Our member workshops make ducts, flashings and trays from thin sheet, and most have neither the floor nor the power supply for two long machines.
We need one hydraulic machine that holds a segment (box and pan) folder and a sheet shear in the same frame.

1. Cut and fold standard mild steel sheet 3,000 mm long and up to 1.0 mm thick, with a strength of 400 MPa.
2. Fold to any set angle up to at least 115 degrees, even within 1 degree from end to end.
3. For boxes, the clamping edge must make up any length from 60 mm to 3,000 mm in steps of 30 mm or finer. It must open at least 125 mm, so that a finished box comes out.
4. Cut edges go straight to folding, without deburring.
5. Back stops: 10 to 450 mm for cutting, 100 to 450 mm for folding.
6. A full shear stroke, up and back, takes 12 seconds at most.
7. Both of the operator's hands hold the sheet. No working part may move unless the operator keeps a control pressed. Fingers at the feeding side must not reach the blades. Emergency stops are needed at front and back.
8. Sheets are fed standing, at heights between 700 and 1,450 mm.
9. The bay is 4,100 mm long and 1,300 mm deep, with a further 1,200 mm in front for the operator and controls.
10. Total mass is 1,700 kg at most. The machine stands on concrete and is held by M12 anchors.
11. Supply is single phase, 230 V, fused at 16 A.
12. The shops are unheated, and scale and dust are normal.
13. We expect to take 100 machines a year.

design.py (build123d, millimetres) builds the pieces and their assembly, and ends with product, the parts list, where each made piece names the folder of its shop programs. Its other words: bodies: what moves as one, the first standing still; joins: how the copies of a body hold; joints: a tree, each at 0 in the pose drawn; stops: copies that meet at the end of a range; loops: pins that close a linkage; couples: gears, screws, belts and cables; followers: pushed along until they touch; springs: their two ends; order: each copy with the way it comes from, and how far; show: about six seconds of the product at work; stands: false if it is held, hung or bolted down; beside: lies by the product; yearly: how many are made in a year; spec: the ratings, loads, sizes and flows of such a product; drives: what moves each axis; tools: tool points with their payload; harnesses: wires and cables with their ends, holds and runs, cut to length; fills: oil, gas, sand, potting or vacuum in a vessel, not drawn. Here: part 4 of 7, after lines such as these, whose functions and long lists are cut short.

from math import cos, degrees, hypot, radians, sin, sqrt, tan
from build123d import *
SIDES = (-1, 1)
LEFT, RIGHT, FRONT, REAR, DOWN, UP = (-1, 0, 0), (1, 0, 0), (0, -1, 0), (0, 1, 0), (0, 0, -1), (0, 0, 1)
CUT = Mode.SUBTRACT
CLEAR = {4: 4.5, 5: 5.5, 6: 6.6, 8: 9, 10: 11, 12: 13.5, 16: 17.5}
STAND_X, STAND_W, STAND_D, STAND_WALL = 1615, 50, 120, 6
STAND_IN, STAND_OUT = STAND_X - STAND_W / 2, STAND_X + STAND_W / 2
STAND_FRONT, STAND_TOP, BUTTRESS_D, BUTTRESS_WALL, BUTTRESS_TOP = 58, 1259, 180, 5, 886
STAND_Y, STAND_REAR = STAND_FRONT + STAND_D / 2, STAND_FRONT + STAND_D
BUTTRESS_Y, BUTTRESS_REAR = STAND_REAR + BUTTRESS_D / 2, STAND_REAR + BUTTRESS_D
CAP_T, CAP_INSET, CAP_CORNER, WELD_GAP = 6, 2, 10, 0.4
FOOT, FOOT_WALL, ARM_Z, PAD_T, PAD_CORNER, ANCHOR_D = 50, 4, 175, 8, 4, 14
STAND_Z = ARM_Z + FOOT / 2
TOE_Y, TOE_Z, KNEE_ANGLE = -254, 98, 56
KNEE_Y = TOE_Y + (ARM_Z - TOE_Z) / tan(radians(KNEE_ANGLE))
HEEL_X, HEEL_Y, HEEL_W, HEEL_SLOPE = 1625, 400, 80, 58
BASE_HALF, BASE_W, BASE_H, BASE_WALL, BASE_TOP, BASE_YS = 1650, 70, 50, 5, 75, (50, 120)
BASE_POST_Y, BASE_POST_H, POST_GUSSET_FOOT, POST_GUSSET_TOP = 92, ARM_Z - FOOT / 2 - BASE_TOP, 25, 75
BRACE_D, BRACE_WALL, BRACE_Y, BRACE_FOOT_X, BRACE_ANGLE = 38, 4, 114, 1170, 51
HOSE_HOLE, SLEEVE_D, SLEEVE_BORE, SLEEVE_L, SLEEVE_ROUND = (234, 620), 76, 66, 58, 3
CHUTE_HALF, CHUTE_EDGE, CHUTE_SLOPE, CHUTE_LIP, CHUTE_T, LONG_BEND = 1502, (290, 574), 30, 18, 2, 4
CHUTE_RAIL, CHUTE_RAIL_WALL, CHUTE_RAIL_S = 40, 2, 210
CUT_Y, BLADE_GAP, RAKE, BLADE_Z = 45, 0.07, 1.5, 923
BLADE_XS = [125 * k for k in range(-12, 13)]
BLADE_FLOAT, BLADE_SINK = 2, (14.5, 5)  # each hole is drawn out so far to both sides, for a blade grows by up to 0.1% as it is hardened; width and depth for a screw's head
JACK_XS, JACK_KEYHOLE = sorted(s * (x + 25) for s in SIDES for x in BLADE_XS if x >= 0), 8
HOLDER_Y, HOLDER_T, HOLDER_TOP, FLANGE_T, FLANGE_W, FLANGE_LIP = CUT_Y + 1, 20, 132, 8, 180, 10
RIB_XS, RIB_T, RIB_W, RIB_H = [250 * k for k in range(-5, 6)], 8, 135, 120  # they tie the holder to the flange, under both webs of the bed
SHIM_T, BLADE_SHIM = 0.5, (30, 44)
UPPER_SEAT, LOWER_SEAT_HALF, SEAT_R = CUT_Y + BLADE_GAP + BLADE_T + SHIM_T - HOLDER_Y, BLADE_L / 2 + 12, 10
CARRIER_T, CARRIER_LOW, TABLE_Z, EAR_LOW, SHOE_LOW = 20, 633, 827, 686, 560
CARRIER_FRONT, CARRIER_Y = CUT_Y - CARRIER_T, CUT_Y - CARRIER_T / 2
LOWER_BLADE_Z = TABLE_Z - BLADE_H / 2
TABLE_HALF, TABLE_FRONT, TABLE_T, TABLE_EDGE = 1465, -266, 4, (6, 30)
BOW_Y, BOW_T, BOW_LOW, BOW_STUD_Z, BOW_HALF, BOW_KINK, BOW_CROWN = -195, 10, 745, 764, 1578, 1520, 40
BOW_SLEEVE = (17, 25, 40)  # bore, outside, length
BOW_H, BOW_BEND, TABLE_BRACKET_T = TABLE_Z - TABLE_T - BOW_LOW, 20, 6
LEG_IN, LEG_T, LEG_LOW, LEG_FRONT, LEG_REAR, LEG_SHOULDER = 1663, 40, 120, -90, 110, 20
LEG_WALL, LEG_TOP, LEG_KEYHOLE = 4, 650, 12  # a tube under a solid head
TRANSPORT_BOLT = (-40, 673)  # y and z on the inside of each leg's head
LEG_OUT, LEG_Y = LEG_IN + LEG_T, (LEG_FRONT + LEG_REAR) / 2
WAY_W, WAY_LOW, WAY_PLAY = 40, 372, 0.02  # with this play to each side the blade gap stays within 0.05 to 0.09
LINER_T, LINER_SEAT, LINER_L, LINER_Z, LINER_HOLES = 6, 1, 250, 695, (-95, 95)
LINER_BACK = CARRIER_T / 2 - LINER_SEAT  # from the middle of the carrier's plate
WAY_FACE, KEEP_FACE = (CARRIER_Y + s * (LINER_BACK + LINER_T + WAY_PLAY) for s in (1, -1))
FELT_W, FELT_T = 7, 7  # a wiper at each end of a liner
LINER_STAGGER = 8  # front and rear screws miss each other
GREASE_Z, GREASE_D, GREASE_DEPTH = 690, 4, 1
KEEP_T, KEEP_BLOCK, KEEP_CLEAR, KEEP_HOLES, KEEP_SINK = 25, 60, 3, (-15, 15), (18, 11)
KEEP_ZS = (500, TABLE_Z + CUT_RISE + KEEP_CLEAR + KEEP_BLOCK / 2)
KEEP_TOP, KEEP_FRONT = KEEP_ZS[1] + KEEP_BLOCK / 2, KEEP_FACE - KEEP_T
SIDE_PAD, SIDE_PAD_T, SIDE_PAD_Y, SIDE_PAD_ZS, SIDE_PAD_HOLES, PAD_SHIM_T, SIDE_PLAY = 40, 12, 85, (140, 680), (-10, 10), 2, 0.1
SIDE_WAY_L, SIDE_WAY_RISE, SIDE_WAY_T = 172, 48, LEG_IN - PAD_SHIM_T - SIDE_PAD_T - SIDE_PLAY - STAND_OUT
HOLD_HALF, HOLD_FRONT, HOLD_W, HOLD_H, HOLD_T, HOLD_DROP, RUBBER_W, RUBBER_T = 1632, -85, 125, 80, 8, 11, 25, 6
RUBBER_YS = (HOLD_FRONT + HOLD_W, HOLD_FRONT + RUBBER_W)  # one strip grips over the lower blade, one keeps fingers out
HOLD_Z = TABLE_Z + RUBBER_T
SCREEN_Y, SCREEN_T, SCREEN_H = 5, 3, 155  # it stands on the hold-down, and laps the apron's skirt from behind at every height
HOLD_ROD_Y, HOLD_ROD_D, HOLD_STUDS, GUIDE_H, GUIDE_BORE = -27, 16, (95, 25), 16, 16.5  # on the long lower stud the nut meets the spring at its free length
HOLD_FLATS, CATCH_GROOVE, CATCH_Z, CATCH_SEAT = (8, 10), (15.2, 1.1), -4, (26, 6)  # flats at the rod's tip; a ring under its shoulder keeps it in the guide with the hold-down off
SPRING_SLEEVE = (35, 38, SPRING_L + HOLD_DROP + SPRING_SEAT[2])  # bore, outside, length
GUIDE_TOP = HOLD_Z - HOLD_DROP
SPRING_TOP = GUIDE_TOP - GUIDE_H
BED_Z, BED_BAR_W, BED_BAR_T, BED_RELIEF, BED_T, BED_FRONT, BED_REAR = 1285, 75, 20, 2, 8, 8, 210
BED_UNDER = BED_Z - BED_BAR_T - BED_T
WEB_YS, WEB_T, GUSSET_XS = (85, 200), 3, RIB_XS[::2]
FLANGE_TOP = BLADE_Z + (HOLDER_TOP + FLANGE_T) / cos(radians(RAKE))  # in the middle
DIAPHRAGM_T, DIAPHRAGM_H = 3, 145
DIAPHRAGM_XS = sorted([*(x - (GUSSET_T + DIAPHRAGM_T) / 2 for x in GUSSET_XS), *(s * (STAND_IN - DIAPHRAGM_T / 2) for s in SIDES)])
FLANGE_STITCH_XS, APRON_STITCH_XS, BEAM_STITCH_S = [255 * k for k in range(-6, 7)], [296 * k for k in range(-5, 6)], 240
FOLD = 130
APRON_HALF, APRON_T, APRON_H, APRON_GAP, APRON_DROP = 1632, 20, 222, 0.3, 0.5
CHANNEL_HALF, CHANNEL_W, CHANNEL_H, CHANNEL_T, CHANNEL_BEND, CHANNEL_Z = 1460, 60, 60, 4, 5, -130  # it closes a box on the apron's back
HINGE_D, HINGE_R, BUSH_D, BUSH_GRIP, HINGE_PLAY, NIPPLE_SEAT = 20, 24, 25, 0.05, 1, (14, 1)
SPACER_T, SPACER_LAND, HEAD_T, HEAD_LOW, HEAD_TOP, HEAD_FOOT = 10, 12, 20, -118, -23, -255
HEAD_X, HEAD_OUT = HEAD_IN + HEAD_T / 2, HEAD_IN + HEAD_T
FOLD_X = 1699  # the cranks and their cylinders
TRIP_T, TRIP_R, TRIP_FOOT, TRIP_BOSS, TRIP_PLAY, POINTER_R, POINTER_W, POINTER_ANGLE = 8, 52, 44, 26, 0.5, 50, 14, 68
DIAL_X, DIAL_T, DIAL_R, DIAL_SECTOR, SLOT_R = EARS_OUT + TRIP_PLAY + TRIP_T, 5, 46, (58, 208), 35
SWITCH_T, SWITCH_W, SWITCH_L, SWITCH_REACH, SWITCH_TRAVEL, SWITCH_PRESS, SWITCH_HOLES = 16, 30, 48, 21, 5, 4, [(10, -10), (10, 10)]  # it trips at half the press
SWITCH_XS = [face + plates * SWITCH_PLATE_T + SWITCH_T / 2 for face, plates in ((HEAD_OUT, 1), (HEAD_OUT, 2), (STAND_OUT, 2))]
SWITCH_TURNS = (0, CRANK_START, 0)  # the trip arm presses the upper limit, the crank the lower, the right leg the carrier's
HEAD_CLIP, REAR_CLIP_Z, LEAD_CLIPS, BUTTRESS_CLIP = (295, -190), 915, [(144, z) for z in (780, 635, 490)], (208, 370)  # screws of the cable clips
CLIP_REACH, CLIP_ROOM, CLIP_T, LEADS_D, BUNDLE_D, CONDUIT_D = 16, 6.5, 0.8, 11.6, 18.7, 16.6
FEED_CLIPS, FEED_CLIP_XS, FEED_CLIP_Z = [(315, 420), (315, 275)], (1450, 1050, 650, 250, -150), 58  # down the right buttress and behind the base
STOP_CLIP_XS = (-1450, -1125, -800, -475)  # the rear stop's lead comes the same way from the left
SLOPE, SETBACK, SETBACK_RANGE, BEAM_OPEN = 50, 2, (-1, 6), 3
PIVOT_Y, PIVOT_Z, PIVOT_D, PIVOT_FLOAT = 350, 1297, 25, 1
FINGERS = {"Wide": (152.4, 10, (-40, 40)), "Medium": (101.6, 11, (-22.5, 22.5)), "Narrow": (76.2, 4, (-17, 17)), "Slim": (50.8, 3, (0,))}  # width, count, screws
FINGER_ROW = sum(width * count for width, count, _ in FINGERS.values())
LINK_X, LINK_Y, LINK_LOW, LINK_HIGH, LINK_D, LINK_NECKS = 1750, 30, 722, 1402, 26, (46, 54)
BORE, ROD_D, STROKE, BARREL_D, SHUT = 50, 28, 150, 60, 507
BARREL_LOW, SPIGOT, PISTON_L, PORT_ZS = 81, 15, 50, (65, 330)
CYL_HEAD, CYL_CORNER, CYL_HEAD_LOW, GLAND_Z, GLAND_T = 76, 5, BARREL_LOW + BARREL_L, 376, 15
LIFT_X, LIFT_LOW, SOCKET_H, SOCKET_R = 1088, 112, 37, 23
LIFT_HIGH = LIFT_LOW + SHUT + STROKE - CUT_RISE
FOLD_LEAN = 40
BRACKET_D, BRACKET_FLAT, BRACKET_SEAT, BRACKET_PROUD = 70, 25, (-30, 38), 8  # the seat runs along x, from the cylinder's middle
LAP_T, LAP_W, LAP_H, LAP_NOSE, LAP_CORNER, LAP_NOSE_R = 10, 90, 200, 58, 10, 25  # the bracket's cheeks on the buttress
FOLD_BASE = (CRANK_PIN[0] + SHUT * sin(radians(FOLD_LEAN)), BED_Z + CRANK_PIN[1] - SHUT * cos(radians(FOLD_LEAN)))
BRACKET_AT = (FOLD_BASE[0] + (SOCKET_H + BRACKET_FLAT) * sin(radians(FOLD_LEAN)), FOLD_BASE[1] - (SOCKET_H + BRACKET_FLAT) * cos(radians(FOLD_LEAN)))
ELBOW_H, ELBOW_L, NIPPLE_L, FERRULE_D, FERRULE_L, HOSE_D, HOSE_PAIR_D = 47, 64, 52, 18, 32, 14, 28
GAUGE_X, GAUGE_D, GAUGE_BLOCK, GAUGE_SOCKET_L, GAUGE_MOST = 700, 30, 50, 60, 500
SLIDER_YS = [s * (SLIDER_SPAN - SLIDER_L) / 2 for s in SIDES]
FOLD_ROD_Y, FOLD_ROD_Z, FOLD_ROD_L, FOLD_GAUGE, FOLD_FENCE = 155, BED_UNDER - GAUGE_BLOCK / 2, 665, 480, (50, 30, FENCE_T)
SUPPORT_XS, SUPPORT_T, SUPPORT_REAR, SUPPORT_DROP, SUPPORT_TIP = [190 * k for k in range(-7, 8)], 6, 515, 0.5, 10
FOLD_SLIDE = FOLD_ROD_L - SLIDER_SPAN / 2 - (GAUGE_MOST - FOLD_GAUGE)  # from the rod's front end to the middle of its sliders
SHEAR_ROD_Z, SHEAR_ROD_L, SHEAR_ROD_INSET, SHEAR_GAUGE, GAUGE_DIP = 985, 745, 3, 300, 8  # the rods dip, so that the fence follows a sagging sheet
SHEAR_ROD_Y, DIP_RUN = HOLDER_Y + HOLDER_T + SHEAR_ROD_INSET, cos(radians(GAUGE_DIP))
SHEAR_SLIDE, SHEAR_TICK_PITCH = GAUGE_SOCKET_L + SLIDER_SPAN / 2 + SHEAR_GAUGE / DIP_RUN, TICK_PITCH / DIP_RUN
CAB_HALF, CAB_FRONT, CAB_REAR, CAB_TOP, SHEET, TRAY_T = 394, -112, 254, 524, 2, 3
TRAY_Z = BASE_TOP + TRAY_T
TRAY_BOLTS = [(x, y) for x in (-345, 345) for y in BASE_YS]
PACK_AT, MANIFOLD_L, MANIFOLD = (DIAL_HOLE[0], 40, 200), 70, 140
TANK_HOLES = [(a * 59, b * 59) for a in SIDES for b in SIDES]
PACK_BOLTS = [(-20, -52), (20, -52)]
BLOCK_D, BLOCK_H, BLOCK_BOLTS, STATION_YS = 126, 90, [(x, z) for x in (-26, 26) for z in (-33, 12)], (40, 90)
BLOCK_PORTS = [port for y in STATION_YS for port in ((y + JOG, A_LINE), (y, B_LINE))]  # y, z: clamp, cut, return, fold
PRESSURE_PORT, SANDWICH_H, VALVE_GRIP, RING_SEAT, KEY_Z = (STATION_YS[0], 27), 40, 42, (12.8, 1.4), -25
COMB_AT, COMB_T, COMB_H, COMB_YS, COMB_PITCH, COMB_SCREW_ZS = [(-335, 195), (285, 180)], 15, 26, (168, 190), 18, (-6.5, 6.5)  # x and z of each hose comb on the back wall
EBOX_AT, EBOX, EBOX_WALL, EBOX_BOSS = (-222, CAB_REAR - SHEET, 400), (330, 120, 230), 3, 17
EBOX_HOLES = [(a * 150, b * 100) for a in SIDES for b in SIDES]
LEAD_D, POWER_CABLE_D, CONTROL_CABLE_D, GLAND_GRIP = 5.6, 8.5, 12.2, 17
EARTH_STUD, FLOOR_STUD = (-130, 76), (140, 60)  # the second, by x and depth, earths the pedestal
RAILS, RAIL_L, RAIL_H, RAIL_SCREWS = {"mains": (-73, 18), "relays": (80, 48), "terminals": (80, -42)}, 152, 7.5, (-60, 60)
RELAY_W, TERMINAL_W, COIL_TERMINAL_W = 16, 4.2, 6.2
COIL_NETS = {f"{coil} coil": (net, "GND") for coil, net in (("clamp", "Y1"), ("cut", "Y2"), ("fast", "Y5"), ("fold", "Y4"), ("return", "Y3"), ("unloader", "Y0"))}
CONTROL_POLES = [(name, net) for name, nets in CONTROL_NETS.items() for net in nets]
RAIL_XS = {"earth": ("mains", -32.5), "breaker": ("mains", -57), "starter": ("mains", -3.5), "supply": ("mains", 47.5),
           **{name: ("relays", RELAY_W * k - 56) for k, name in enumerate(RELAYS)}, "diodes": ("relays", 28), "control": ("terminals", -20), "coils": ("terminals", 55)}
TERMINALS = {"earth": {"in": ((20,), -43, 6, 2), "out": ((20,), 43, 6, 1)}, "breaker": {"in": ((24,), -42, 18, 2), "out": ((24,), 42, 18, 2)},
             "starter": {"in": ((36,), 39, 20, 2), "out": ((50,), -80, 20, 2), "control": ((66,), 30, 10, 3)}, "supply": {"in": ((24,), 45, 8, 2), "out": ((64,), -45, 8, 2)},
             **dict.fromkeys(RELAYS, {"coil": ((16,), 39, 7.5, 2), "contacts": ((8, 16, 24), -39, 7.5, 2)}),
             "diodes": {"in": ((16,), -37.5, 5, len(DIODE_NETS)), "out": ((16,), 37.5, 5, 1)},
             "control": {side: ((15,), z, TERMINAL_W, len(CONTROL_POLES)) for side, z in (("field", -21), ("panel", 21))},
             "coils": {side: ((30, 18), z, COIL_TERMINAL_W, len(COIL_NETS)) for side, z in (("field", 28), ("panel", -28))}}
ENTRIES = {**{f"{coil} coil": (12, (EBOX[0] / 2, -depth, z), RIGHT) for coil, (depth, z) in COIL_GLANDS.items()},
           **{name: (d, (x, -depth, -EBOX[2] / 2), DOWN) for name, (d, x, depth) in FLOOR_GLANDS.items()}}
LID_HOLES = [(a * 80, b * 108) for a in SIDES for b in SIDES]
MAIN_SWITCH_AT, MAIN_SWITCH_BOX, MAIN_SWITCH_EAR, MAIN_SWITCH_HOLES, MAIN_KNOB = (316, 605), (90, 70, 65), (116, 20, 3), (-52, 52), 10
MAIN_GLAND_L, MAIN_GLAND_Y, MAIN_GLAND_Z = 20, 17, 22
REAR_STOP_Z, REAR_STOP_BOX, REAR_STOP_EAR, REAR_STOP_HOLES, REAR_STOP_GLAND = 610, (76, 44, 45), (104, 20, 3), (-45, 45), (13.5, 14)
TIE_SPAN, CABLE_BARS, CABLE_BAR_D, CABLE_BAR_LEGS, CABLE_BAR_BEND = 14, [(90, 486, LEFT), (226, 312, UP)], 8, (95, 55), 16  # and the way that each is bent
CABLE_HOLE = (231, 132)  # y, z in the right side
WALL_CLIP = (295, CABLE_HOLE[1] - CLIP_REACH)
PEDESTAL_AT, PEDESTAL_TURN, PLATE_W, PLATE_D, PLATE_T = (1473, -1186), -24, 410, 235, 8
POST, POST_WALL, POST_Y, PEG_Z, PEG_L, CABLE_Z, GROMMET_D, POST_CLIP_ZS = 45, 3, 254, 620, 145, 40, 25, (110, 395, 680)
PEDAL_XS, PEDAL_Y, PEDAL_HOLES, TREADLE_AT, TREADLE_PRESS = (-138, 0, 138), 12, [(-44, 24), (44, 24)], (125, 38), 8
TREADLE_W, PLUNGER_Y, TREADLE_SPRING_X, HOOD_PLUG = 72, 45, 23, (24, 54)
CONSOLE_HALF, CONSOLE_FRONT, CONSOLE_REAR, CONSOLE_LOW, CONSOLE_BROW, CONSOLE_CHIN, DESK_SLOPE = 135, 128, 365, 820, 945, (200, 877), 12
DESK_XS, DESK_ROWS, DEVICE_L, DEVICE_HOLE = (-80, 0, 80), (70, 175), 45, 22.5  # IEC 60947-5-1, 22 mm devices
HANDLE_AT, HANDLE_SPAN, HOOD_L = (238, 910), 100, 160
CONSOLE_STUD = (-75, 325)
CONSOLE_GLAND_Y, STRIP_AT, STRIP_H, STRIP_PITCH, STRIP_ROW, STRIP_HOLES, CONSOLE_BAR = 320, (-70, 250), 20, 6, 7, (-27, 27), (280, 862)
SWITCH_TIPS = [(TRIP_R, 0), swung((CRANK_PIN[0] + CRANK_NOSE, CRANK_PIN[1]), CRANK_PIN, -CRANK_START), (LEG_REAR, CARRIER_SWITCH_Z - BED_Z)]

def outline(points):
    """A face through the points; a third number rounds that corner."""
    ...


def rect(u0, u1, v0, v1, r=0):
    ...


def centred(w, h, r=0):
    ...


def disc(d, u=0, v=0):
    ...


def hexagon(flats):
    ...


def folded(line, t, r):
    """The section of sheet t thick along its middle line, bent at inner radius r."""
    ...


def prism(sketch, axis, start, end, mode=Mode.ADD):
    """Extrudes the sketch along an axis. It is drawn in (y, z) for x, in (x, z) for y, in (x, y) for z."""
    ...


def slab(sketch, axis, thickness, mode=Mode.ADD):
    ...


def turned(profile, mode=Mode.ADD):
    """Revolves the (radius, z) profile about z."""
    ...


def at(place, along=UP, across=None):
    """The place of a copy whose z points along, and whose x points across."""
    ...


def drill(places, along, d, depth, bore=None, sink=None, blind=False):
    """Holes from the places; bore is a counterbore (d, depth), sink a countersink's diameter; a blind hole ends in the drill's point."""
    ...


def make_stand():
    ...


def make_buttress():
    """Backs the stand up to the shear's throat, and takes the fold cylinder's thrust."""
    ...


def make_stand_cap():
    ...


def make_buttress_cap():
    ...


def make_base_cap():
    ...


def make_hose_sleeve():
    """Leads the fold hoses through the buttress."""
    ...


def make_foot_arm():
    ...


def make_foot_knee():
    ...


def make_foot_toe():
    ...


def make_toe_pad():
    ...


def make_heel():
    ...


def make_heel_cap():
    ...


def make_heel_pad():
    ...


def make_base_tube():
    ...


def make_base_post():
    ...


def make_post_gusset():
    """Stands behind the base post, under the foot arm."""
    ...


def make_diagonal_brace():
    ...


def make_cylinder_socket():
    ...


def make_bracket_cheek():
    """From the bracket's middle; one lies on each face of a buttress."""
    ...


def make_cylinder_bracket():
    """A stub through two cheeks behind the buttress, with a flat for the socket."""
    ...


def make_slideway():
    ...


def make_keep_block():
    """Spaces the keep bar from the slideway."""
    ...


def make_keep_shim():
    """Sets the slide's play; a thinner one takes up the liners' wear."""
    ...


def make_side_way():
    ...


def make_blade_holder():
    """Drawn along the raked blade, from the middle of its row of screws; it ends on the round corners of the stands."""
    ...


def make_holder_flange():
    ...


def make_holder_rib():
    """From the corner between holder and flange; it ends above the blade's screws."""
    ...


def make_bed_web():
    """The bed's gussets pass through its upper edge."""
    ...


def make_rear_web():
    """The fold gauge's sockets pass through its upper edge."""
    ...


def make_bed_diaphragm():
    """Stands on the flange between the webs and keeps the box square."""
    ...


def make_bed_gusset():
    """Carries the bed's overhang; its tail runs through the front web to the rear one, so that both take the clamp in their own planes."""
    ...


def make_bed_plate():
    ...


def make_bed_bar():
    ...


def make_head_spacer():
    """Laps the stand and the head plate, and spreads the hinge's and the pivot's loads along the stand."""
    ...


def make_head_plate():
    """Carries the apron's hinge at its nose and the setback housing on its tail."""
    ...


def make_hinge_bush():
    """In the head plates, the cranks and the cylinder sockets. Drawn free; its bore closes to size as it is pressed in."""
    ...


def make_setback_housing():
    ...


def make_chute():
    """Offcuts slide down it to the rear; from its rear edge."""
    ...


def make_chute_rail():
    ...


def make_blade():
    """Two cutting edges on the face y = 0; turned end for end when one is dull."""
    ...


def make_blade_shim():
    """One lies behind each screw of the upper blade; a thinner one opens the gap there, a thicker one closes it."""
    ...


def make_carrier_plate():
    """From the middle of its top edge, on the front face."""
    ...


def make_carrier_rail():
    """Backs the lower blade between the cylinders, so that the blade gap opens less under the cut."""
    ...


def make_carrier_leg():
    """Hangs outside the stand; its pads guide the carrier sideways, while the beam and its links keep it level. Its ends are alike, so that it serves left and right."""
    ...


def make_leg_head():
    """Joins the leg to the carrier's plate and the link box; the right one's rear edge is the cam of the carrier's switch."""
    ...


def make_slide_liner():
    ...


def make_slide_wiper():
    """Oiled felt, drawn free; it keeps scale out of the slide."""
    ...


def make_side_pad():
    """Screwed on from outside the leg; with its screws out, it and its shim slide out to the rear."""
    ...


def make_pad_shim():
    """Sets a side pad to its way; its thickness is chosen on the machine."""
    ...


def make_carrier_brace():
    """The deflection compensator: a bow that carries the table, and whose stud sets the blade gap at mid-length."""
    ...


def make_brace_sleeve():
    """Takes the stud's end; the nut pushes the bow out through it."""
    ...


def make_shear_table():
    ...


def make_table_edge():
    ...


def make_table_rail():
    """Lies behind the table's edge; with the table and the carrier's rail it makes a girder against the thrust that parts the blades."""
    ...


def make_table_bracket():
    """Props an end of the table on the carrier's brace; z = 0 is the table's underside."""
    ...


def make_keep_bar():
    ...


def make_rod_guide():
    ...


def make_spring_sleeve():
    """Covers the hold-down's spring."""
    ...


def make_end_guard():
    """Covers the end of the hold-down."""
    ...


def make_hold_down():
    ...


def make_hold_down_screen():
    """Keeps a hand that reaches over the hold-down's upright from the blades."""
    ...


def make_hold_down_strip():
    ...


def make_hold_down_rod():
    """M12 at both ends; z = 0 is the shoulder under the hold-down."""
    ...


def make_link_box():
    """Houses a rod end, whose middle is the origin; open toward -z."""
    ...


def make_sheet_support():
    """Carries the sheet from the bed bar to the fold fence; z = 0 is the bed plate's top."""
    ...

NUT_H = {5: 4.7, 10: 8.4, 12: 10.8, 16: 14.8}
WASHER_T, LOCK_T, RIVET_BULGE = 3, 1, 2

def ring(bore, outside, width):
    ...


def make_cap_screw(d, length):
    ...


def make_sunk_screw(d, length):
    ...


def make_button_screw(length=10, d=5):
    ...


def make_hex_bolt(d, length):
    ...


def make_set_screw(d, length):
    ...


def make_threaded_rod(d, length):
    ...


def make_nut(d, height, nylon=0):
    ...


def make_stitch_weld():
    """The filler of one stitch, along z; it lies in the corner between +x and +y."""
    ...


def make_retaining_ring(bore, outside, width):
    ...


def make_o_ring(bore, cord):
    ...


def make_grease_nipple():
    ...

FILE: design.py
def make_electric_box():
    """Die-cast, from the middle of its back; the lid faces -y. Its cable entries are tapped."""
    width, depth, height = EBOX
    with BuildPart() as p:
        prism(centred(width, height, 6), "y", 2 - depth, 0)
        prism(centred(width - 2 * EBOX_WALL, height - 2 * EBOX_WALL, 3), "y", 2 - depth, -EBOX_WALL, CUT)
        for u, v in EBOX_HOLES:
            prism(disc(12, u, v), "y", -EBOX_BOSS, 0)
        for u, v in LID_HOLES:
            prism(disc(12, u, v), "y", 2 - depth, 16 - depth)
        drill([(u, 0, v) for u, v in EBOX_HOLES], FRONT, 5, EBOX_BOSS)
        drill([(u, 2 - depth, v) for u, v in LID_HOLES], REAR, 5, 12)
        drill([(EARTH_STUD[0], 0, EARTH_STUD[1])], FRONT, CLEAR[5], EBOX_WALL)
        drill([(FLOOR_STUD[0], -FLOOR_STUD[1], -height / 2)], UP, CLEAR[5], EBOX_WALL)
        for d, place, out in ENTRIES.values():
            drill([place], -Vector(out), d, EBOX_WALL)
    return p.part


def make_electric_box_lid():
    width, depth, height = EBOX
    with BuildPart() as p:
        prism(centred(width, height, 6), "y", -depth, 2 - depth)
        drill([(u, -depth, v) for u, v in LID_HOLES], REAR, CLEAR[5], 2)
    return p.part


def make_din_rail():
    """EN 60715, 35 x 7.5; y = 0 is the face of its flanges."""
    with BuildPart() as p:
        half = [(0, 17.5), (1, 17.5), (1, 13.5), (RAIL_H, 13.5)], [(RAIL_H - 1, 12.5), (0, 12.5)]
        slab(outline([*half[0], *((y, -z) for y, z in half[0][::-1] + half[1][::-1]), *half[1]]), "x", RAIL_L)
        drill([(x, RAIL_H, 0) for x in RAIL_SCREWS], FRONT, CLEAR[5], 1)
    return p.part


def entries(name, row):
    """The mouths of a row of terminals, pole by pole from the left."""
    depths, z, pitch, poles = TERMINALS[name][row]
    return [Vector(pitch * (k - (poles - 1) / 2), -depth, z) for k in range(poles) for depth in depths]


def stepped(*half):
    """A side view that is the same above and below the rail."""
    return [*half, *((depth, -z) for depth, z in half[::-1])]


def rail_device(name, width, front):
    """A unit that snaps onto the rail; front is its side view as (depth, z), from the top down."""
    with BuildPart() as p:
        slab(outline([(-depth, z) for depth, z in front]), "x", width)
        for s in SIDES:  # catches
            slab(outline([(y, s * z) for y, z in ((0, 17.5), (1, 17.5), (1, 16.9), (3.5, 17.8), (3.5, 19.5), (0, 19.5))]), "x", width)
        for row, (_, z, pitch, _) in TERMINALS[name].items():
            drill(entries(name, row), DOWN if z > 0 else UP, min(4.5, pitch - 1), 8)
    return p.part


def make_earth_terminal():
    return rail_device("earth", 12, stepped((0, 43), (28, 43), (40, 31)))


def make_circuit_breaker():
    return rail_device("breaker", 36, [(0, 42), (44, 42), (44, 22.5), (64, 22.5), (64, 6), (73, 10), (75, 5), (64, -6), (64, -22.5), (44, -22.5), (44, -42), (0, -42)])


def make_motor_starter():
    overload = [(76, -40), (86, -40), (86, -66), (66, -66), (66, -80), (20, -80), (20, -39)]
    return rail_device("starter", 45, [(0, 39), (56, 39), (56, 30), (76, 30), (76, 16), (86, 16), (86, -16), (76, -16), *overload, (0, -39)])


def make_power_supply():
    return rail_device("supply", 55, [(0, 45), (74, 45), (74, 30), (84, 30), (84, -30), (74, -30), (74, -45), (0, -45)])


def make_main_switch():
    """A cam switch in its own box, with two glands toward -x; z = 0 is its back."""
    height, width, depth = MAIN_SWITCH_BOX
    with BuildPart() as p:
        prism(centred(height, width, 6), "z", 0, depth)  # lid and terminals are one with the box
        prism(centred(*MAIN_SWITCH_EAR[:2], 4), "z", 0, MAIN_SWITCH_EAR[2])
        prism(Pos(MAIN_KNOB, 0) * centred(64, 64, 5), "z", depth, depth + 4)
        for s in SIDES:
            prism(Pos(s * MAIN_GLAND_Y, MAIN_GLAND_Z) * hexagon(19), "x", -height / 2 - MAIN_GLAND_L, -height / 2)
        drill([(MAIN_KNOB, 0, depth + 4)], DOWN, 8.1, 20)
        drill([(x, 0, 0) for x in MAIN_SWITCH_HOLES], UP, CLEAR[5], MAIN_SWITCH_EAR[2])
    return p.part


def make_main_switch_knob():
    with BuildPart() as p:
        turned([(0, -16), (4, -16), (4, 4.2), (23, 4.2), (23, 12, 2), (0, 12)])
        prism(centred(44, 12, 4), "z", 12, 32)
    return p.part


def make_rear_stop():
    """A stop button's slim box, with a gland toward -x; z = 0 is its back."""
    height, width, depth = REAR_STOP_BOX
    with BuildPart() as p:
        prism(centred(height, width, 4), "z", 0, depth)  # lid and terminals are one with the box
        prism(centred(*REAR_STOP_EAR[:2], 4), "z", 0, REAR_STOP_EAR[2])
        prism(disc(29) - disc(20.2), "z", depth, depth + 8)
        prism(Pos(*REAR_STOP_GLAND) * hexagon(14), "x", -height / 2 - MAIN_GLAND_L, -height / 2)
        drill([(x, 0, 0) for x in REAR_STOP_HOLES], UP, CLEAR[5], REAR_STOP_EAR[2])
    return p.part


def make_control_relay():
    """A plug-in relay on its socket: the coil's terminals above, the contacts' below."""
    return rail_device("K1", RELAY_W - 0.2, stepped((0, 39), (29, 39), (33, 30), (33, 14.5), (61, 14.5)))


def make_diode_module():
    return rail_device("diodes", 22.5, stepped((0, 37.5), (28, 37.5), (28, 24), (48, 22)))


def make_control_terminals():
    return rail_device("control", TERMINAL_W * len(CONTROL_POLES) + 4, stepped((0, 21), (24, 21), (35, 11)))


def make_coil_terminals():
    return rail_device("coils", COIL_TERMINAL_W * len(COIL_NETS) + 2, stepped((0, 28), (36, 28), (36, 16), (48, 12)))

def make_terminal_strip():
    """Six poles along y, each with two entries from above."""
    with BuildPart() as p:
        prism(centred(28, 66, 3), "z", 0, 6)
        prism(centred(28, 40), "z", 0, STRIP_H)
        drill([(0, y, 0) for y in STRIP_HOLES], UP, CLEAR[5], 6)
        drill([(s * STRIP_ROW, STRIP_PITCH * (k - 2.5), STRIP_H) for s in SIDES for k in range(6)], DOWN, 3.5, 8)
    return p.part


def make_grommet(wall):
    with BuildPart() as p:
        r = GROMMET_D / 2
        turned([(r - 3, -wall - 2, 1.5), (r + 1.5, -wall - 2), (r + 1.5, -wall), (r, -wall), (r, 0), (r + 3, 0), (r + 3, 2), (r - 3, 2, 1.5)])
    return p.part


def clip_eye(d):
    """The middle of a P-clip's loop, from its screw and from the face that it lies on."""
    return max(CLIP_REACH, d / 2 + CLIP_ROOM), d / 2 + CLIP_T


def make_cable_clip(d):
    """A P-clip, from its screw; the cables run along y."""
    with BuildPart() as p:
        slab(rect(-6, clip_eye(d)[0], 0, 2 * CLIP_T), "y", 12)
        slab(disc(d + 2 * CLIP_T, *clip_eye(d)), "y", 12)
        slab(disc(d, *clip_eye(d)), "y", 12, CUT)
        drill([(0, 0, 0)], UP, CLEAR[5], 2 * CLIP_T)
    return p.part


def make_cable_gland(d, cable):
    """Metric thread toward -z; drawn closed on its cable."""
    with BuildPart() as p:
        r = d / 2
        turned([(0, -8), (r, -8), (r, 17), (r + 1.5, 17), (r + 1.5, 24, 4), (0, 24)])
        prism(hexagon(d + 4), "z", 0, 4)
        prism(hexagon(d + 4), "z", 7, 17)
        drill([(0, 0, -8)], UP, cable, 32, bore=(d - 5, 18))
    return p.part


def hood_section(y, wall):
    """The hood's outside so far from its mouth, or what lies a wall inside it."""
    low, high, top = (mouth - taper * y / HOOD_L - wall for mouth, taper in ((65, 14), (61, 18), (115, 18)))
    return Plane.XZ.offset(-y) * outline([(-low, 0), (low, 0), (high, top, 20 - wall), (-high, top, 20 - wall)])


def make_pedal_hood():
    """Cast, open to -y and below, with a bead round its mouth."""
    with BuildPart() as p:
        for wall, depth, mode in ((0, HOOD_L, Mode.ADD), (-2, 8, Mode.ADD), (4, HOOD_L - 4, CUT)):
            loft([hood_section(y, wall) for y in (0, depth)], mode=mode)
        prism(disc(18, *HOOD_PLUG), "y", HOOD_L - 10, HOOD_L - 4)  # plug of the spare cable entry
    return p.part


def make_foot_switch():
    """The base, with the contact housing at its back and wells for the plunger and the two spring pins."""
    with BuildPart() as p:
        half, cheek = TREADLE_W / 2, TREADLE_W / 2 + 6
        prism(rect(-51, 51, 12, 36, 5), "z", 0, 4)
        prism(rect(-half, half, 14, 140, 5), "z", 0, 16)
        prism(rect(-cheek, cheek, 135, HOOD_L - 4), "z", 0, TREADLE_AT[1] + 6)
        for s in SIDES:  # cheeks of the treadle's pivot
            prism(rect(TREADLE_AT[0] - 12, 140, 0, TREADLE_AT[1] + 6), "x", *sorted((s * (half + 0.5), s * cheek)))
        slab(disc(6.2, *TREADLE_AT), "x", 2 * cheek - 2, CUT)
        drill([(0, PLUNGER_Y, 16)], DOWN, 22, 14.5)
        drill([(s * TREADLE_SPRING_X, PLUNGER_Y, 16) for s in SIDES], DOWN, 18, 14.5)
        drill([(x, y, 0) for x, y in PEDAL_HOLES], UP, CLEAR[5], 4)
    return p.part


def make_treadle():
    """From its pivot."""
    with BuildPart() as p:
        slab(outline([(6, -4), (6, 6), (-108, 6, 8), (-108, -4)]), "x", TREADLE_W)
        slab(disc(6), "x", TREADLE_W + 9)
        for d, x in ((12, 0), *((8, s * TREADLE_SPRING_X) for s in SIDES)):  # plunger and spring pins
            prism(disc(d, x, PLUNGER_Y - TREADLE_AT[0] - 2), "z", -23, 0)
        for y in range(-96, -30, 15):  # tread ribs
            slab(rect(y, y + 5, 6, 7.5), "x", TREADLE_W - 12)
    return p.part


def make_bow_handle():
    with BuildPart() as p:
        half = HANDLE_SPAN / 2
        slab(folded([(-half, 0), (-half, 28), (half, 28), (half, 0)], 14, 8), "y", 22)
        drill([(s * half, 0, 0) for s in SIDES], UP, 5, 11)
    return p.part


def make_device_body():
    """A 22 mm panel device: z = 0 is the desk; its operator sits in the bezel."""
    with BuildPart() as p:
        turned([(0, -DEVICE_L), (10, -DEVICE_L), (10, -16), (11, -16), (11, 0), (14.5, 0), (14.5, 8, 1.5), (10.1, 8), (10.1, 0), (0, 0)])
    return p.part


def make_pilot_lamp():
    with BuildPart() as p:
        turned([(0, -DEVICE_L), (10, -DEVICE_L), (10, -16), (11, -16), (11, 0), (14.5, 0), (14.5, 6), (13, 6), (13, 15, 5), (0, 15)])
    return p.part


def make_selector_knob():
    with BuildPart() as p:
        prism(disc(20), "z", 0, 11)
        prism(centred(24, 7, 2), "z", 11, 24)
    return p.part


def make_push_button():
    with BuildPart() as p:
        turned([(0, 0), (10, 0), (10, 11, 2), (0, 11)])
    return p.part


def make_stop_button():
    with BuildPart() as p:
        turned([(0, 0), (10, 0), (10, 14), (18, 16), (18, 26, 4), (0, 28)])
    return p.part


def make_switch_lever():
    """From its pivot in the bezel."""
    with BuildPart() as p:
        slab(disc(8), "x", 18)
        turned([(0, 0), (4, 0), (5.5, 8), (5.5, 22), (2.5, 30), (2.5, 60), (0, 60)])
        with Locations((0, 0, 62)):
            Sphere(6)
    return p.part


# ---------------------------------------------------------------- places

BUTTON_PRESS = 4
BEND_LINE = Pos(0, 0, BED_Z)
PIVOT = Pos(0, PIVOT_Y, PIVOT_Z)
RAKED = Pos(0, 0, BLADE_Z) * Rot(0, -RAKE, 0)
ON_SLOPE = PIVOT * Rot(-BEAM_OPEN, 0, 0) * Pos(0, SETBACK - PIVOT_Y, BED_Z - PIVOT_Z) * Rot(SLOPE, 0, 0)
BRACES = [Pos(s * BRACE_FOOT_X, BRACE_Y, BASE_TOP) * Rot(0, 0, 90 * s) * Rot(90 - BRACE_ANGLE, 0, 0) for s in SIDES]
LINERS = [at((s * STAND_X, CARRIER_Y + k * LINER_BACK, LINER_Z), (0, k, 0), (k, 0, 0)) for k in SIDES for s in SIDES]
PAD_SEATS = [at((s * LEG_IN, SIDE_PAD_Y, z), (-s, 0, 0), UP) for z in SIDE_PAD_ZS for s in SIDES]
ON_CHUTE = Pos(0, *CHUTE_EDGE) * Rot(-CHUTE_SLOPE, 0, 0)
PACK = Pos(*PACK_AT)
TRAY_SEATS, PACK_SEATS = [Pos(x, y, TRAY_Z) for x, y in TRAY_BOLTS], [at((PACK_AT[0] + x, PACK_AT[1] + y, BASE_TOP), DOWN) for x, y in PACK_BOLTS]
TANK_SEATS = [PACK * at((-MANIFOLD_L / 2 - 3, y, z), LEFT) for y, z in TANK_HOLES]
MOTOR_FLANGE = PACK * at((MANIFOLD_L / 2, 0, 0), RIGHT, UP)
BLOCK = PACK * Pos(0, MANIFOLD / 2, 0)
STATIONS = [BLOCK * Pos(0, y, BLOCK_H / 2) for y in STATION_YS]  # shear and clamp, fold
LOCKS, (TWO_SPEED, FOLD_VALVE) = ([station * Pos(0, 0, k * SANDWICH_H) for station in STATIONS] for k in (1, 2))
VALVES = [TWO_SPEED * Pos(0, 0, SANDWICH_H), FOLD_VALVE]
PEDESTAL = Pos(*PEDESTAL_AT, 0) * Rot(0, 0, PEDESTAL_TURN)
DESK = PEDESTAL * Pos(0, CONSOLE_FRONT, CONSOLE_BROW) * Rot(DESK_SLOPE, 0, 0)
CONSOLE_GLAND = PEDESTAL * at((0, CONSOLE_GLAND_Y, CONSOLE_LOW), DOWN, RIGHT)
STRIP = PEDESTAL * Pos(*STRIP_AT, CONSOLE_LOW + SHEET)
BOX = Pos(*EBOX_AT)
ON_PLATE = BOX * at((0, -EBOX_BOSS, 0), FRONT, RIGHT)
ON_RAILS = {name: BOX * Pos(x, -EBOX_BOSS - SHEET - RAIL_H, z) for name, (x, z) in RAILS.items()}
ON_RAIL = {name: ON_RAILS[rail] * Pos(x, 0, 0) for name, (rail, x) in RAIL_XS.items()}
RAIL_SEATS = [rail * Pos(x, RAIL_H, 0) for rail in ON_RAILS.values() for x in RAIL_SCREWS]
MAIN_SWITCH = at((STAND_OUT, *MAIN_SWITCH_AT), RIGHT, UP)
MAIN_DIAL = MAIN_SWITCH * Pos(MAIN_KNOB, 0, MAIN_SWITCH_BOX[2])
REAR_STOP = at((-STAND_X, BUTTRESS_REAR, REAR_STOP_Z), REAR, UP)
# Earth studs, from the inside, and the wall that each passes: box to cabinet, box to the pedestal's cable, cable to console
EARTHS = [(BOX * at((EARTH_STUD[0], -EBOX_WALL, EARTH_STUD[1]), FRONT, RIGHT), EBOX_WALL + SHEET),
          (BOX * Pos(FLOOR_STUD[0], -FLOOR_STUD[1], EBOX_WALL - EBOX[2] / 2), EBOX_WALL), (PEDESTAL * Pos(*CONSOLE_STUD, CONSOLE_LOW + SHEET), SHEET)]
GLANDS = {name: BOX * at(place, out, REAR) for name, (_, place, out) in ENTRIES.items()}
LEAD_GLANDS = [name for name, (d, _, _) in ENTRIES.items() if d == 12]
POST_CLIPS = [PEDESTAL * at((CLIP_REACH / 2, POST_Y + POST / 2, z), REAR, LEFT) for z in POST_CLIP_ZS]
CLIPS = {"Lead clip": (LEADS_D, [BEND_LINE * at((HEAD_OUT, *HEAD_CLIP), RIGHT, REAR), at((STAND_X, STAND_REAR, REAR_CLIP_Z), REAR, LEFT),
                                 *(at((STAND_IN, *clip), LEFT, REAR) for clip in LEAD_CLIPS)]),
         "Bundle clip": (BUNDLE_D, [at((STAND_IN, *BUTTRESS_CLIP), LEFT, REAR), at((WALL_CLIP[0], CAB_REAR - SHEET, WALL_CLIP[1]), FRONT, UP)]),
         "Cable clip": (CONTROL_CABLE_D, [*POST_CLIPS, at((STAND_OUT, *BUTTRESS_CLIP), RIGHT, FRONT)]),
         "Conduit clip": (CONDUIT_D, [*(at((STAND_OUT, *clip), RIGHT, FRONT) for clip in FEED_CLIPS), *(at((x, BASE_YS[1] + BASE_W / 2, FEED_CLIP_Z), REAR, DOWN) for x in FEED_CLIP_XS)]),
         "Small clip": (LEAD_D, [*(at((-STAND_IN, *clip), RIGHT, REAR) for clip in FEED_CLIPS), *(at((x, BASE_YS[1] + BASE_W / 2, FEED_CLIP_Z), REAR, DOWN) for x in STOP_CLIP_XS)]),
         "Hose clip": (HOSE_PAIR_D, [at((STAND_IN, *FEED_CLIPS[0]), LEFT, FRONT)])}
BARS = [*(at((x, CAB_REAR - SHEET, z), FRONT, arm) for x, z, arm in CABLE_BARS), PEDESTAL * at((CONSOLE_HALF - SHEET, *CONSOLE_BAR), LEFT, FRONT)]
DEVICES = [DESK * Pos(x, y, 0) for y in DESK_ROWS for x in DESK_XS]
*SELECTORS, STOP, LAMP, LEVER, START = DEVICES
PEDALS = [PEDESTAL * Pos(x, PEDAL_Y, PLATE_T) for x in PEDAL_XS]
SWITCHES = [BEND_LINE * Pos(x, *tip) * Rot(turn, 0, 0) for x, tip, turn in zip(SWITCH_XS, SWITCH_TIPS, SWITCH_TURNS)]
SWITCH_SEATS = [switch * at((-SWITCH_T / 2, SWITCH_REACH, 0), RIGHT, REAR) for switch in SWITCHES]
CHANNEL = BEND_LINE * Pos(0, -APRON_GAP, CHANNEL_Z)
TRIP = at((DIAL_X - TRIP_T, 0, BED_Z), RIGHT, REAR) * Rot(0, 0, FOLD)
# Cylinders 1 and 2 lift the carrier, 3 and 4 swing the apron.
BARRELS = [Pos(s * LIFT_X, CARRIER_Y, LIFT_LOW) for s in SIDES] + [Pos(s * FOLD_X, *FOLD_BASE) * Rot(FOLD_LEAN, 0, 0) * Rot(0, 0, 90 * s) for s in SIDES]
RODS = [barrel * Pos(0, 0, length) for barrel, length in zip(BARRELS, [LIFT_HIGH - LIFT_LOW] * 2 + [SHUT] * 2)]
ELBOW_TURNS = [(3, -63), (165, -100), (-45, -58), (-135, -122)]  # lower and upper port of each cylinder
ELBOWS = [barrel * at((0, -CYL_HEAD / 2, z), FRONT, RIGHT) * Rot(0, 0, turn) for barrel, turns in zip(BARRELS, ELBOW_TURNS) for z, turn in zip(PORT_ZS, turns)]
NIPPLES = [BLOCK * at((s * MANIFOLD_L / 2, y, z), (s, 0, 0)) for s in SIDES for y, z in BLOCK_PORTS]
COMBS = [Pos(x, 0, z) for x, z in COMB_AT]
CABLE_EXIT = at((CAB_HALF, *CABLE_HOLE), RIGHT)
FOLD_AXIS, SHEAR_AXIS = Pos(0, FOLD_ROD_Y, FOLD_ROD_Z), Pos(0, SHEAR_ROD_Y, SHEAR_ROD_Z) * Rot(-GAUGE_DIP, 0, 0)
GAUGE_RODS = [axis * Pos(s * GAUGE_X, 0, 0) for axis in (FOLD_AXIS, SHEAR_AXIS) for s in SIDES]
GAUGE_SOCKETS = [rod * Rot(0, 180, 0) for rod in GAUGE_RODS[:2]] + GAUGE_RODS[2:]  # the fold gauge's set screws lie on top
GAUGE_ENDS = [rod * at((0, length, 0), REAR) for rod, length in zip(GAUGE_RODS, [FOLD_ROD_L] * 2 + [SHEAR_ROD_L] * 2)]
CARRIAGES = [(FOLD_AXIS * Pos(0, FOLD_SLIDE, 0), UP), (SHEAR_AXIS * Pos(0, SHEAR_SLIDE, 0), DOWN)]  # and the side of the rods on which the fence is carried
SLIDERS = [middle * at((s * GAUGE_X, y, 0), side, (s, 0, 0)) for middle, side in CARRIAGES for s in SIDES for y in SLIDER_YS]  # front and rear in turn
LINK_ENDS = [(s, z) for z in (LINK_LOW, LINK_HIGH) for s in SIDES]


def finger_xs(size):
    """The middles of the fingers of one width; the widest stand at the left."""
    x = -FINGER_ROW / 2
    for name, (width, count, _) in FINGERS.items():
        if name == size:
            return [x + width * (k + 0.5) for k in range(count)]
        x += width * count


def placed(piece, places):
    return [place * piece for place in places]


def pair(piece, x, y, z, turn=Rot(0, 0, 0)):
    """A copy at each end of the machine."""
    return placed(piece, [Pos(s * x, y, z) * turn for s in SIDES])


def outward(piece, x, y, z, way=1):
    """A copy at each end, its z pointing out of the machine (way -1: into it) and its x up."""
    return placed(piece, [at((s * x, y, z), (s * way, 0, 0), UP) for s in SIDES])


def on_beam(piece, size):
    return placed(piece, [ON_SLOPE * Pos(x, 0, 0) for x in finger_xs(size)])


def clips(name):
    d, places = CLIPS[name]
    return placed(make_cable_clip(d), places)


if __name__ == "__main__":
    blade, blade_screw, pad_screw, panel_screw = make_blade(), make_button_screw(16, 8), make_sunk_screw(6, 16), make_button_screw()
    truss_nut, locknut, washer = make_nut(16, NUT_H[16]), make_nut(12, NUT_H[12], 3.6), ring(13, 37, WASHER_T)
    set_screw, stitch = make_set_screw(6, 12), make_stitch_weld()
    port_ring, grease_nipple, plug, link_box = make_o_ring(9.25, 1.78), make_grease_nipple(), make_set_screw(8, 8), make_link_box()
    bush, grommet = make_hinge_bush(), make_grommet(TRAY_T)
    assembly = Compound(children=[
        # frame
        *placed(make_base_tube(), [Pos(0, y, BASE_TOP - BASE_H / 2) for y in BASE_YS]),  # Base tube
        *outward(make_base_cap(), BASE_HALF, sum(BASE_YS) / 2, BASE_TOP - BASE_H / 2),  # Base cap
        *pair(make_base_post(), STAND_X, BASE_POST_Y, BASE_TOP),  # Base post
        *pair(make_post_gusset(), STAND_X, BASE_POST_Y + BASE_W / 2, BASE_TOP),  # Post gusset
        *pair(make_foot_arm(), STAND_X, KNEE_Y, ARM_Z, Rot(-90, 0, 0)),  # Foot arm
        *pair(make_foot_knee(), STAND_X, TOE_Y, TOE_Z, Rot(KNEE_ANGLE - 90, 0, 0)),  # Foot knee
        *pair(make_foot_toe(), STAND_X, TOE_Y, PAD_T),  # Foot toe
        *pair(make_toe_pad(), STAND_X, TOE_Y, 0),  # Toe pad
        *pair(make_heel(), HEEL_X, HEEL_Y + FOOT / 2, PAD_T),  # Heel
        *pair(make_heel_cap(), HEEL_X, HEEL_Y, STAND_Z, Rot(-HEEL_SLOPE, 0, 0)),  # Heel cap
        *pair(make_heel_pad(), HEEL_X, HEEL_Y + FOOT / 2, 0),  # Heel pad
        *pair(make_stand(), STAND_X, STAND_Y, STAND_Z),  # Stand
        *pair(make_stand_cap(), STAND_X, STAND_Y, STAND_TOP),  # Stand cap
        *pair(make_buttress(), STAND_X, BUTTRESS_Y, STAND_Z),  # Buttress
        *pair(make_buttress_cap(), STAND_X, BUTTRESS_Y, BUTTRESS_TOP),  # Buttress cap
        *outward(make_hose_sleeve(), STAND_X, *HOSE_HOLE),  # Hose sleeve
        *placed(make_diagonal_brace(), BRACES),  # Diagonal brace
        *placed(make_bracket_cheek(), [Pos(s * x, *BRACKET_AT) for x in (STAND_OUT + LAP_T / 2, STAND_IN - LAP_T / 2) for s in SIDES]),  # Bracket cheek
        *placed(make_cylinder_bracket(), [barrel * at((0, 0, -SOCKET_H - BRACKET_FLAT), FRONT, UP) for barrel in BARRELS[2:]]),  # Cylinder bracket
        *placed(make_cylinder_socket(), BARRELS),  # Cylinder socket
        *pair(make_slideway(), STAND_X, WAY_FACE, WAY_LOW),  # Slideway
        *placed(make_keep_block(), [Pos(s * STAND_X, KEEP_FACE + SHIM_T, z) for z in KEEP_ZS for s in SIDES]),  # Keep block
        *placed(make_keep_shim(), [Pos(s * STAND_X, KEEP_FACE, z) for z in KEEP_ZS for s in SIDES]),  # Keep shim
        *placed(make_side_way(), [at((s * STAND_OUT, SIDE_PAD_Y, z + SIDE_WAY_RISE), (s, 0, 0), UP) for z in SIDE_PAD_ZS for s in SIDES]),  # Side way
        RAKED * Pos(0, HOLDER_Y, 0) * make_blade_holder(),  # Blade holder-1
        RAKED * Pos((HOLDER_TOP + FLANGE_T / 2) * tan(radians(RAKE)), HOLDER_Y - FLANGE_LIP, HOLDER_TOP) * make_holder_flange(),  # Holder flange-1
        *placed(stitch, [RAKED * at((x, HOLDER_Y, HOLDER_TOP), RIGHT, FRONT) for x in FLANGE_STITCH_XS]),  # Stitch weld
        *placed(make_holder_rib(), [RAKED * Pos(x, HOLDER_Y + HOLDER_T, HOLDER_TOP) for x in RIB_XS]),  # Holder rib
        Pos(0, WEB_YS[0], BED_UNDER) * make_bed_web(),  # Bed web-1
        Pos(0, WEB_YS[1], BED_UNDER) * make_rear_web(),  # Rear web-1
        *placed(make_bed_diaphragm(), [Pos(x, WEB_YS[0] + WEB_T, FLANGE_TOP + (x + DIAPHRAGM_T / 2) * tan(radians(RAKE))) for x in DIAPHRAGM_XS]),  # Bed diaphragm
        *placed(make_bed_gusset(), [Pos(x, WEB_YS[0], BED_UNDER) for x in GUSSET_XS]),  # Bed gusset
        Pos(0, 0, BED_UNDER) * make_bed_plate(),  # Bed plate-1
        BEND_LINE * make_bed_bar(),  # Bed bar-1
        *placed(make_sheet_support(), [Pos(x, 0, BED_UNDER + BED_T) for x in SUPPORT_XS]),  # Sheet support
        *pair(make_head_spacer(), STAND_OUT + SPACER_T / 2, 0, BED_Z),  # Head spacer
        *pair(make_head_plate(), HEAD_X, 0, BED_Z),  # Head plate
        *outward(bush, HEAD_X, 0, BED_Z),  # Hinge bush
        *placed(bush, [barrel * Rot(90, 0, 0) for barrel in BARRELS]),  # Hinge bush
        *pair(grease_nipple, HEAD_X, 0, BED_Z + HINGE_R - 1),  # Grease nipple
        *pair(make_setback_housing(), HEAD_X, PIVOT_Y, PIVOT_Z),  # Setback housing
        ON_CHUTE * Pos(0, -CHUTE_RAIL_S, -(CHUTE_RAIL + CHUTE_T) / 2) * make_chute_rail(),  # Chute rail-1
        Pos(0, *CHUTE_EDGE) * make_chute(),  # Chute-1
        # shear
        RAKED * Pos(0, CUT_Y + BLADE_GAP, 0) * blade,  # Blade-1
        Pos(0, CUT_Y, LOWER_BLADE_Z) * Rot(0, 0, 180) * blade,  # Blade-2
        *placed(blade_screw, [RAKED * at((x, CUT_Y + BLADE_GAP + BLADE_SINK[1], 0), FRONT) for x in BLADE_XS]),  # Blade screw
        *placed(blade_screw, [at((x, CUT_Y - BLADE_SINK[1], LOWER_BLADE_Z), REAR) for x in BLADE_XS]),  # Blade screw
        *placed(make_blade_shim(), [RAKED * Pos(x, HOLDER_Y + UPPER_SEAT, 0) for x in BLADE_XS]),  # Blade shim
        *placed(make_set_screw(12, 12), [RAKED * at((x, HOLDER_Y + UPPER_SEAT - SHIM_T, 0), FRONT) for x in JACK_XS]),  # Jack screw
        Pos(0, CARRIER_FRONT, TABLE_Z) * make_carrier_plate(),  # Carrier plate-1
        *placed(make_carrier_leg(), [at((s * (LEG_IN + LEG_T / 2), LEG_Y, (LEG_LOW + LEG_TOP) / 2), (0, 0, s), (s, 0, 0)) for s in SIDES]),  # Carrier leg
        *pair(make_leg_head(), LEG_IN + LEG_T / 2, 0, LEG_TOP),  # Leg head
        *outward(make_hex_bolt(12, 20), LEG_IN, *TRANSPORT_BOLT, -1),  # Transport bolt
        *placed(link_box, [at((s * LINK_X, LINK_Y, LINK_LOW), DOWN, (s, 0, 0)) for s in SIDES]),  # Link box
        Pos(0, CARRIER_FRONT, BOW_LOW) * make_carrier_brace(),  # Carrier brace-1
        at((0, BOW_Y + BOW_T / 2, BOW_STUD_Z), REAR) * make_brace_sleeve(),  # Brace sleeve-1
        at((0, CUT_Y - 2, BOW_STUD_Z), REAR) * make_threaded_rod(16, 220),  # Brace stud-1
        *placed(truss_nut, [at((0, y, BOW_STUD_Z), along, RIGHT) for y, along in ((BOW_Y + BOW_T / 2 + BOW_SLEEVE[2], REAR), (CARRIER_FRONT, FRONT))]),  # Truss nut
        Pos(0, CARRIER_FRONT, TABLE_Z) * make_shear_table(),  # Shear table-1
        Pos(0, TABLE_FRONT, TABLE_Z) * make_table_edge(),  # Table edge-1
        Pos(0, TABLE_FRONT, TABLE_Z - TABLE_T) * make_table_rail(),  # Table rail-1
        Pos(0, CARRIER_FRONT, TABLE_Z - TABLE_T) * make_carrier_rail(),  # Carrier rail-1
        *pair(make_table_bracket(), TABLE_HALF - TABLE_BRACKET_T / 2, 0, TABLE_Z - TABLE_T),  # Table bracket
        *placed(make_slide_liner(), LINERS),  # Slide liner
        *placed(make_slide_wiper(), [liner * Pos(0, s * (LINER_L + FELT_W) / 2, 0) for liner in LINERS for s in SIDES]),  # Slide wiper
        *placed(make_pad_shim(), PAD_SEATS),  # Pad shim

        *placed(make_side_pad(), [seat * Pos(0, 0, PAD_SHIM_T) for seat in PAD_SEATS]),  # Side pad
        *placed(pad_screw, [at((s * STAND_X + k * LINER_STAGGER, CARRIER_Y + k * (LINER_BACK + LINER_T - 0.5), LINER_Z + z), (0, k, 0))
                            for k in SIDES for s in SIDES for z in LINER_HOLES]),  # Pad screw
        *placed(make_cap_screw(6, 50), [at((s * LEG_OUT, SIDE_PAD_Y, SIDE_PAD_ZS[1] + k), (s, 0, 0)) for s in SIDES for k in SIDE_PAD_HOLES]),  # Side pad screw
        *placed(make_cap_screw(6, 16), [at((s * (LEG_IN + LEG_WALL), SIDE_PAD_Y, SIDE_PAD_ZS[0] + k), (s, 0, 0)) for s in SIDES for k in SIDE_PAD_HOLES]),  # Lower pad screw
        *pair(make_keep_bar(), STAND_X, KEEP_FRONT, KEEP_ZS[0]),  # Keep bar
        *placed(make_cap_screw(10, 60), [at((s * STAND_X, KEEP_FRONT + KEEP_SINK[1], z + k), FRONT) for s in SIDES for z in KEEP_ZS for k in KEEP_HOLES]),  # Keep screw
        *outward(grease_nipple, STAND_X - WAY_W / 2, KEEP_FRONT + KEEP_T / 2, GREASE_Z, -1),  # Grease nipple
        *outward(plug, STAND_X + WAY_W / 2 - 0.5, KEEP_FRONT + KEEP_T / 2, GREASE_Z),  # Grease plug
        *pair(make_rod_guide(), STAND_X, HOLD_ROD_Y, GUIDE_TOP),  # Rod guide
        *pair(make_spring_sleeve(), STAND_X, HOLD_ROD_Y, SPRING_TOP - SPRING_SLEEVE[2]),  # Spring sleeve
        *pair(make_end_guard(), STAND_X + (WAY_W + CAP_T) / 2, 0, KEEP_TOP),  # End guard
        Pos(0, HOLD_FRONT, HOLD_Z) * make_hold_down(),  # Hold-down-1
        Pos(0, SCREEN_Y, HOLD_Z + HOLD_T) * make_hold_down_screen(),  # Hold-down screen-1
        *placed(make_hold_down_strip(), [Pos(0, y, TABLE_Z) for y in RUBBER_YS]),  # Hold-down strip
        *pair(make_hold_down_rod(), STAND_X, HOLD_ROD_Y, HOLD_Z),  # Hold-down rod
        *pair(make_retaining_ring(CATCH_GROOVE[0], 20, 1), STAND_X, HOLD_ROD_Y, HOLD_Z + CATCH_Z - CATCH_GROOVE[1]),  # Rod ring
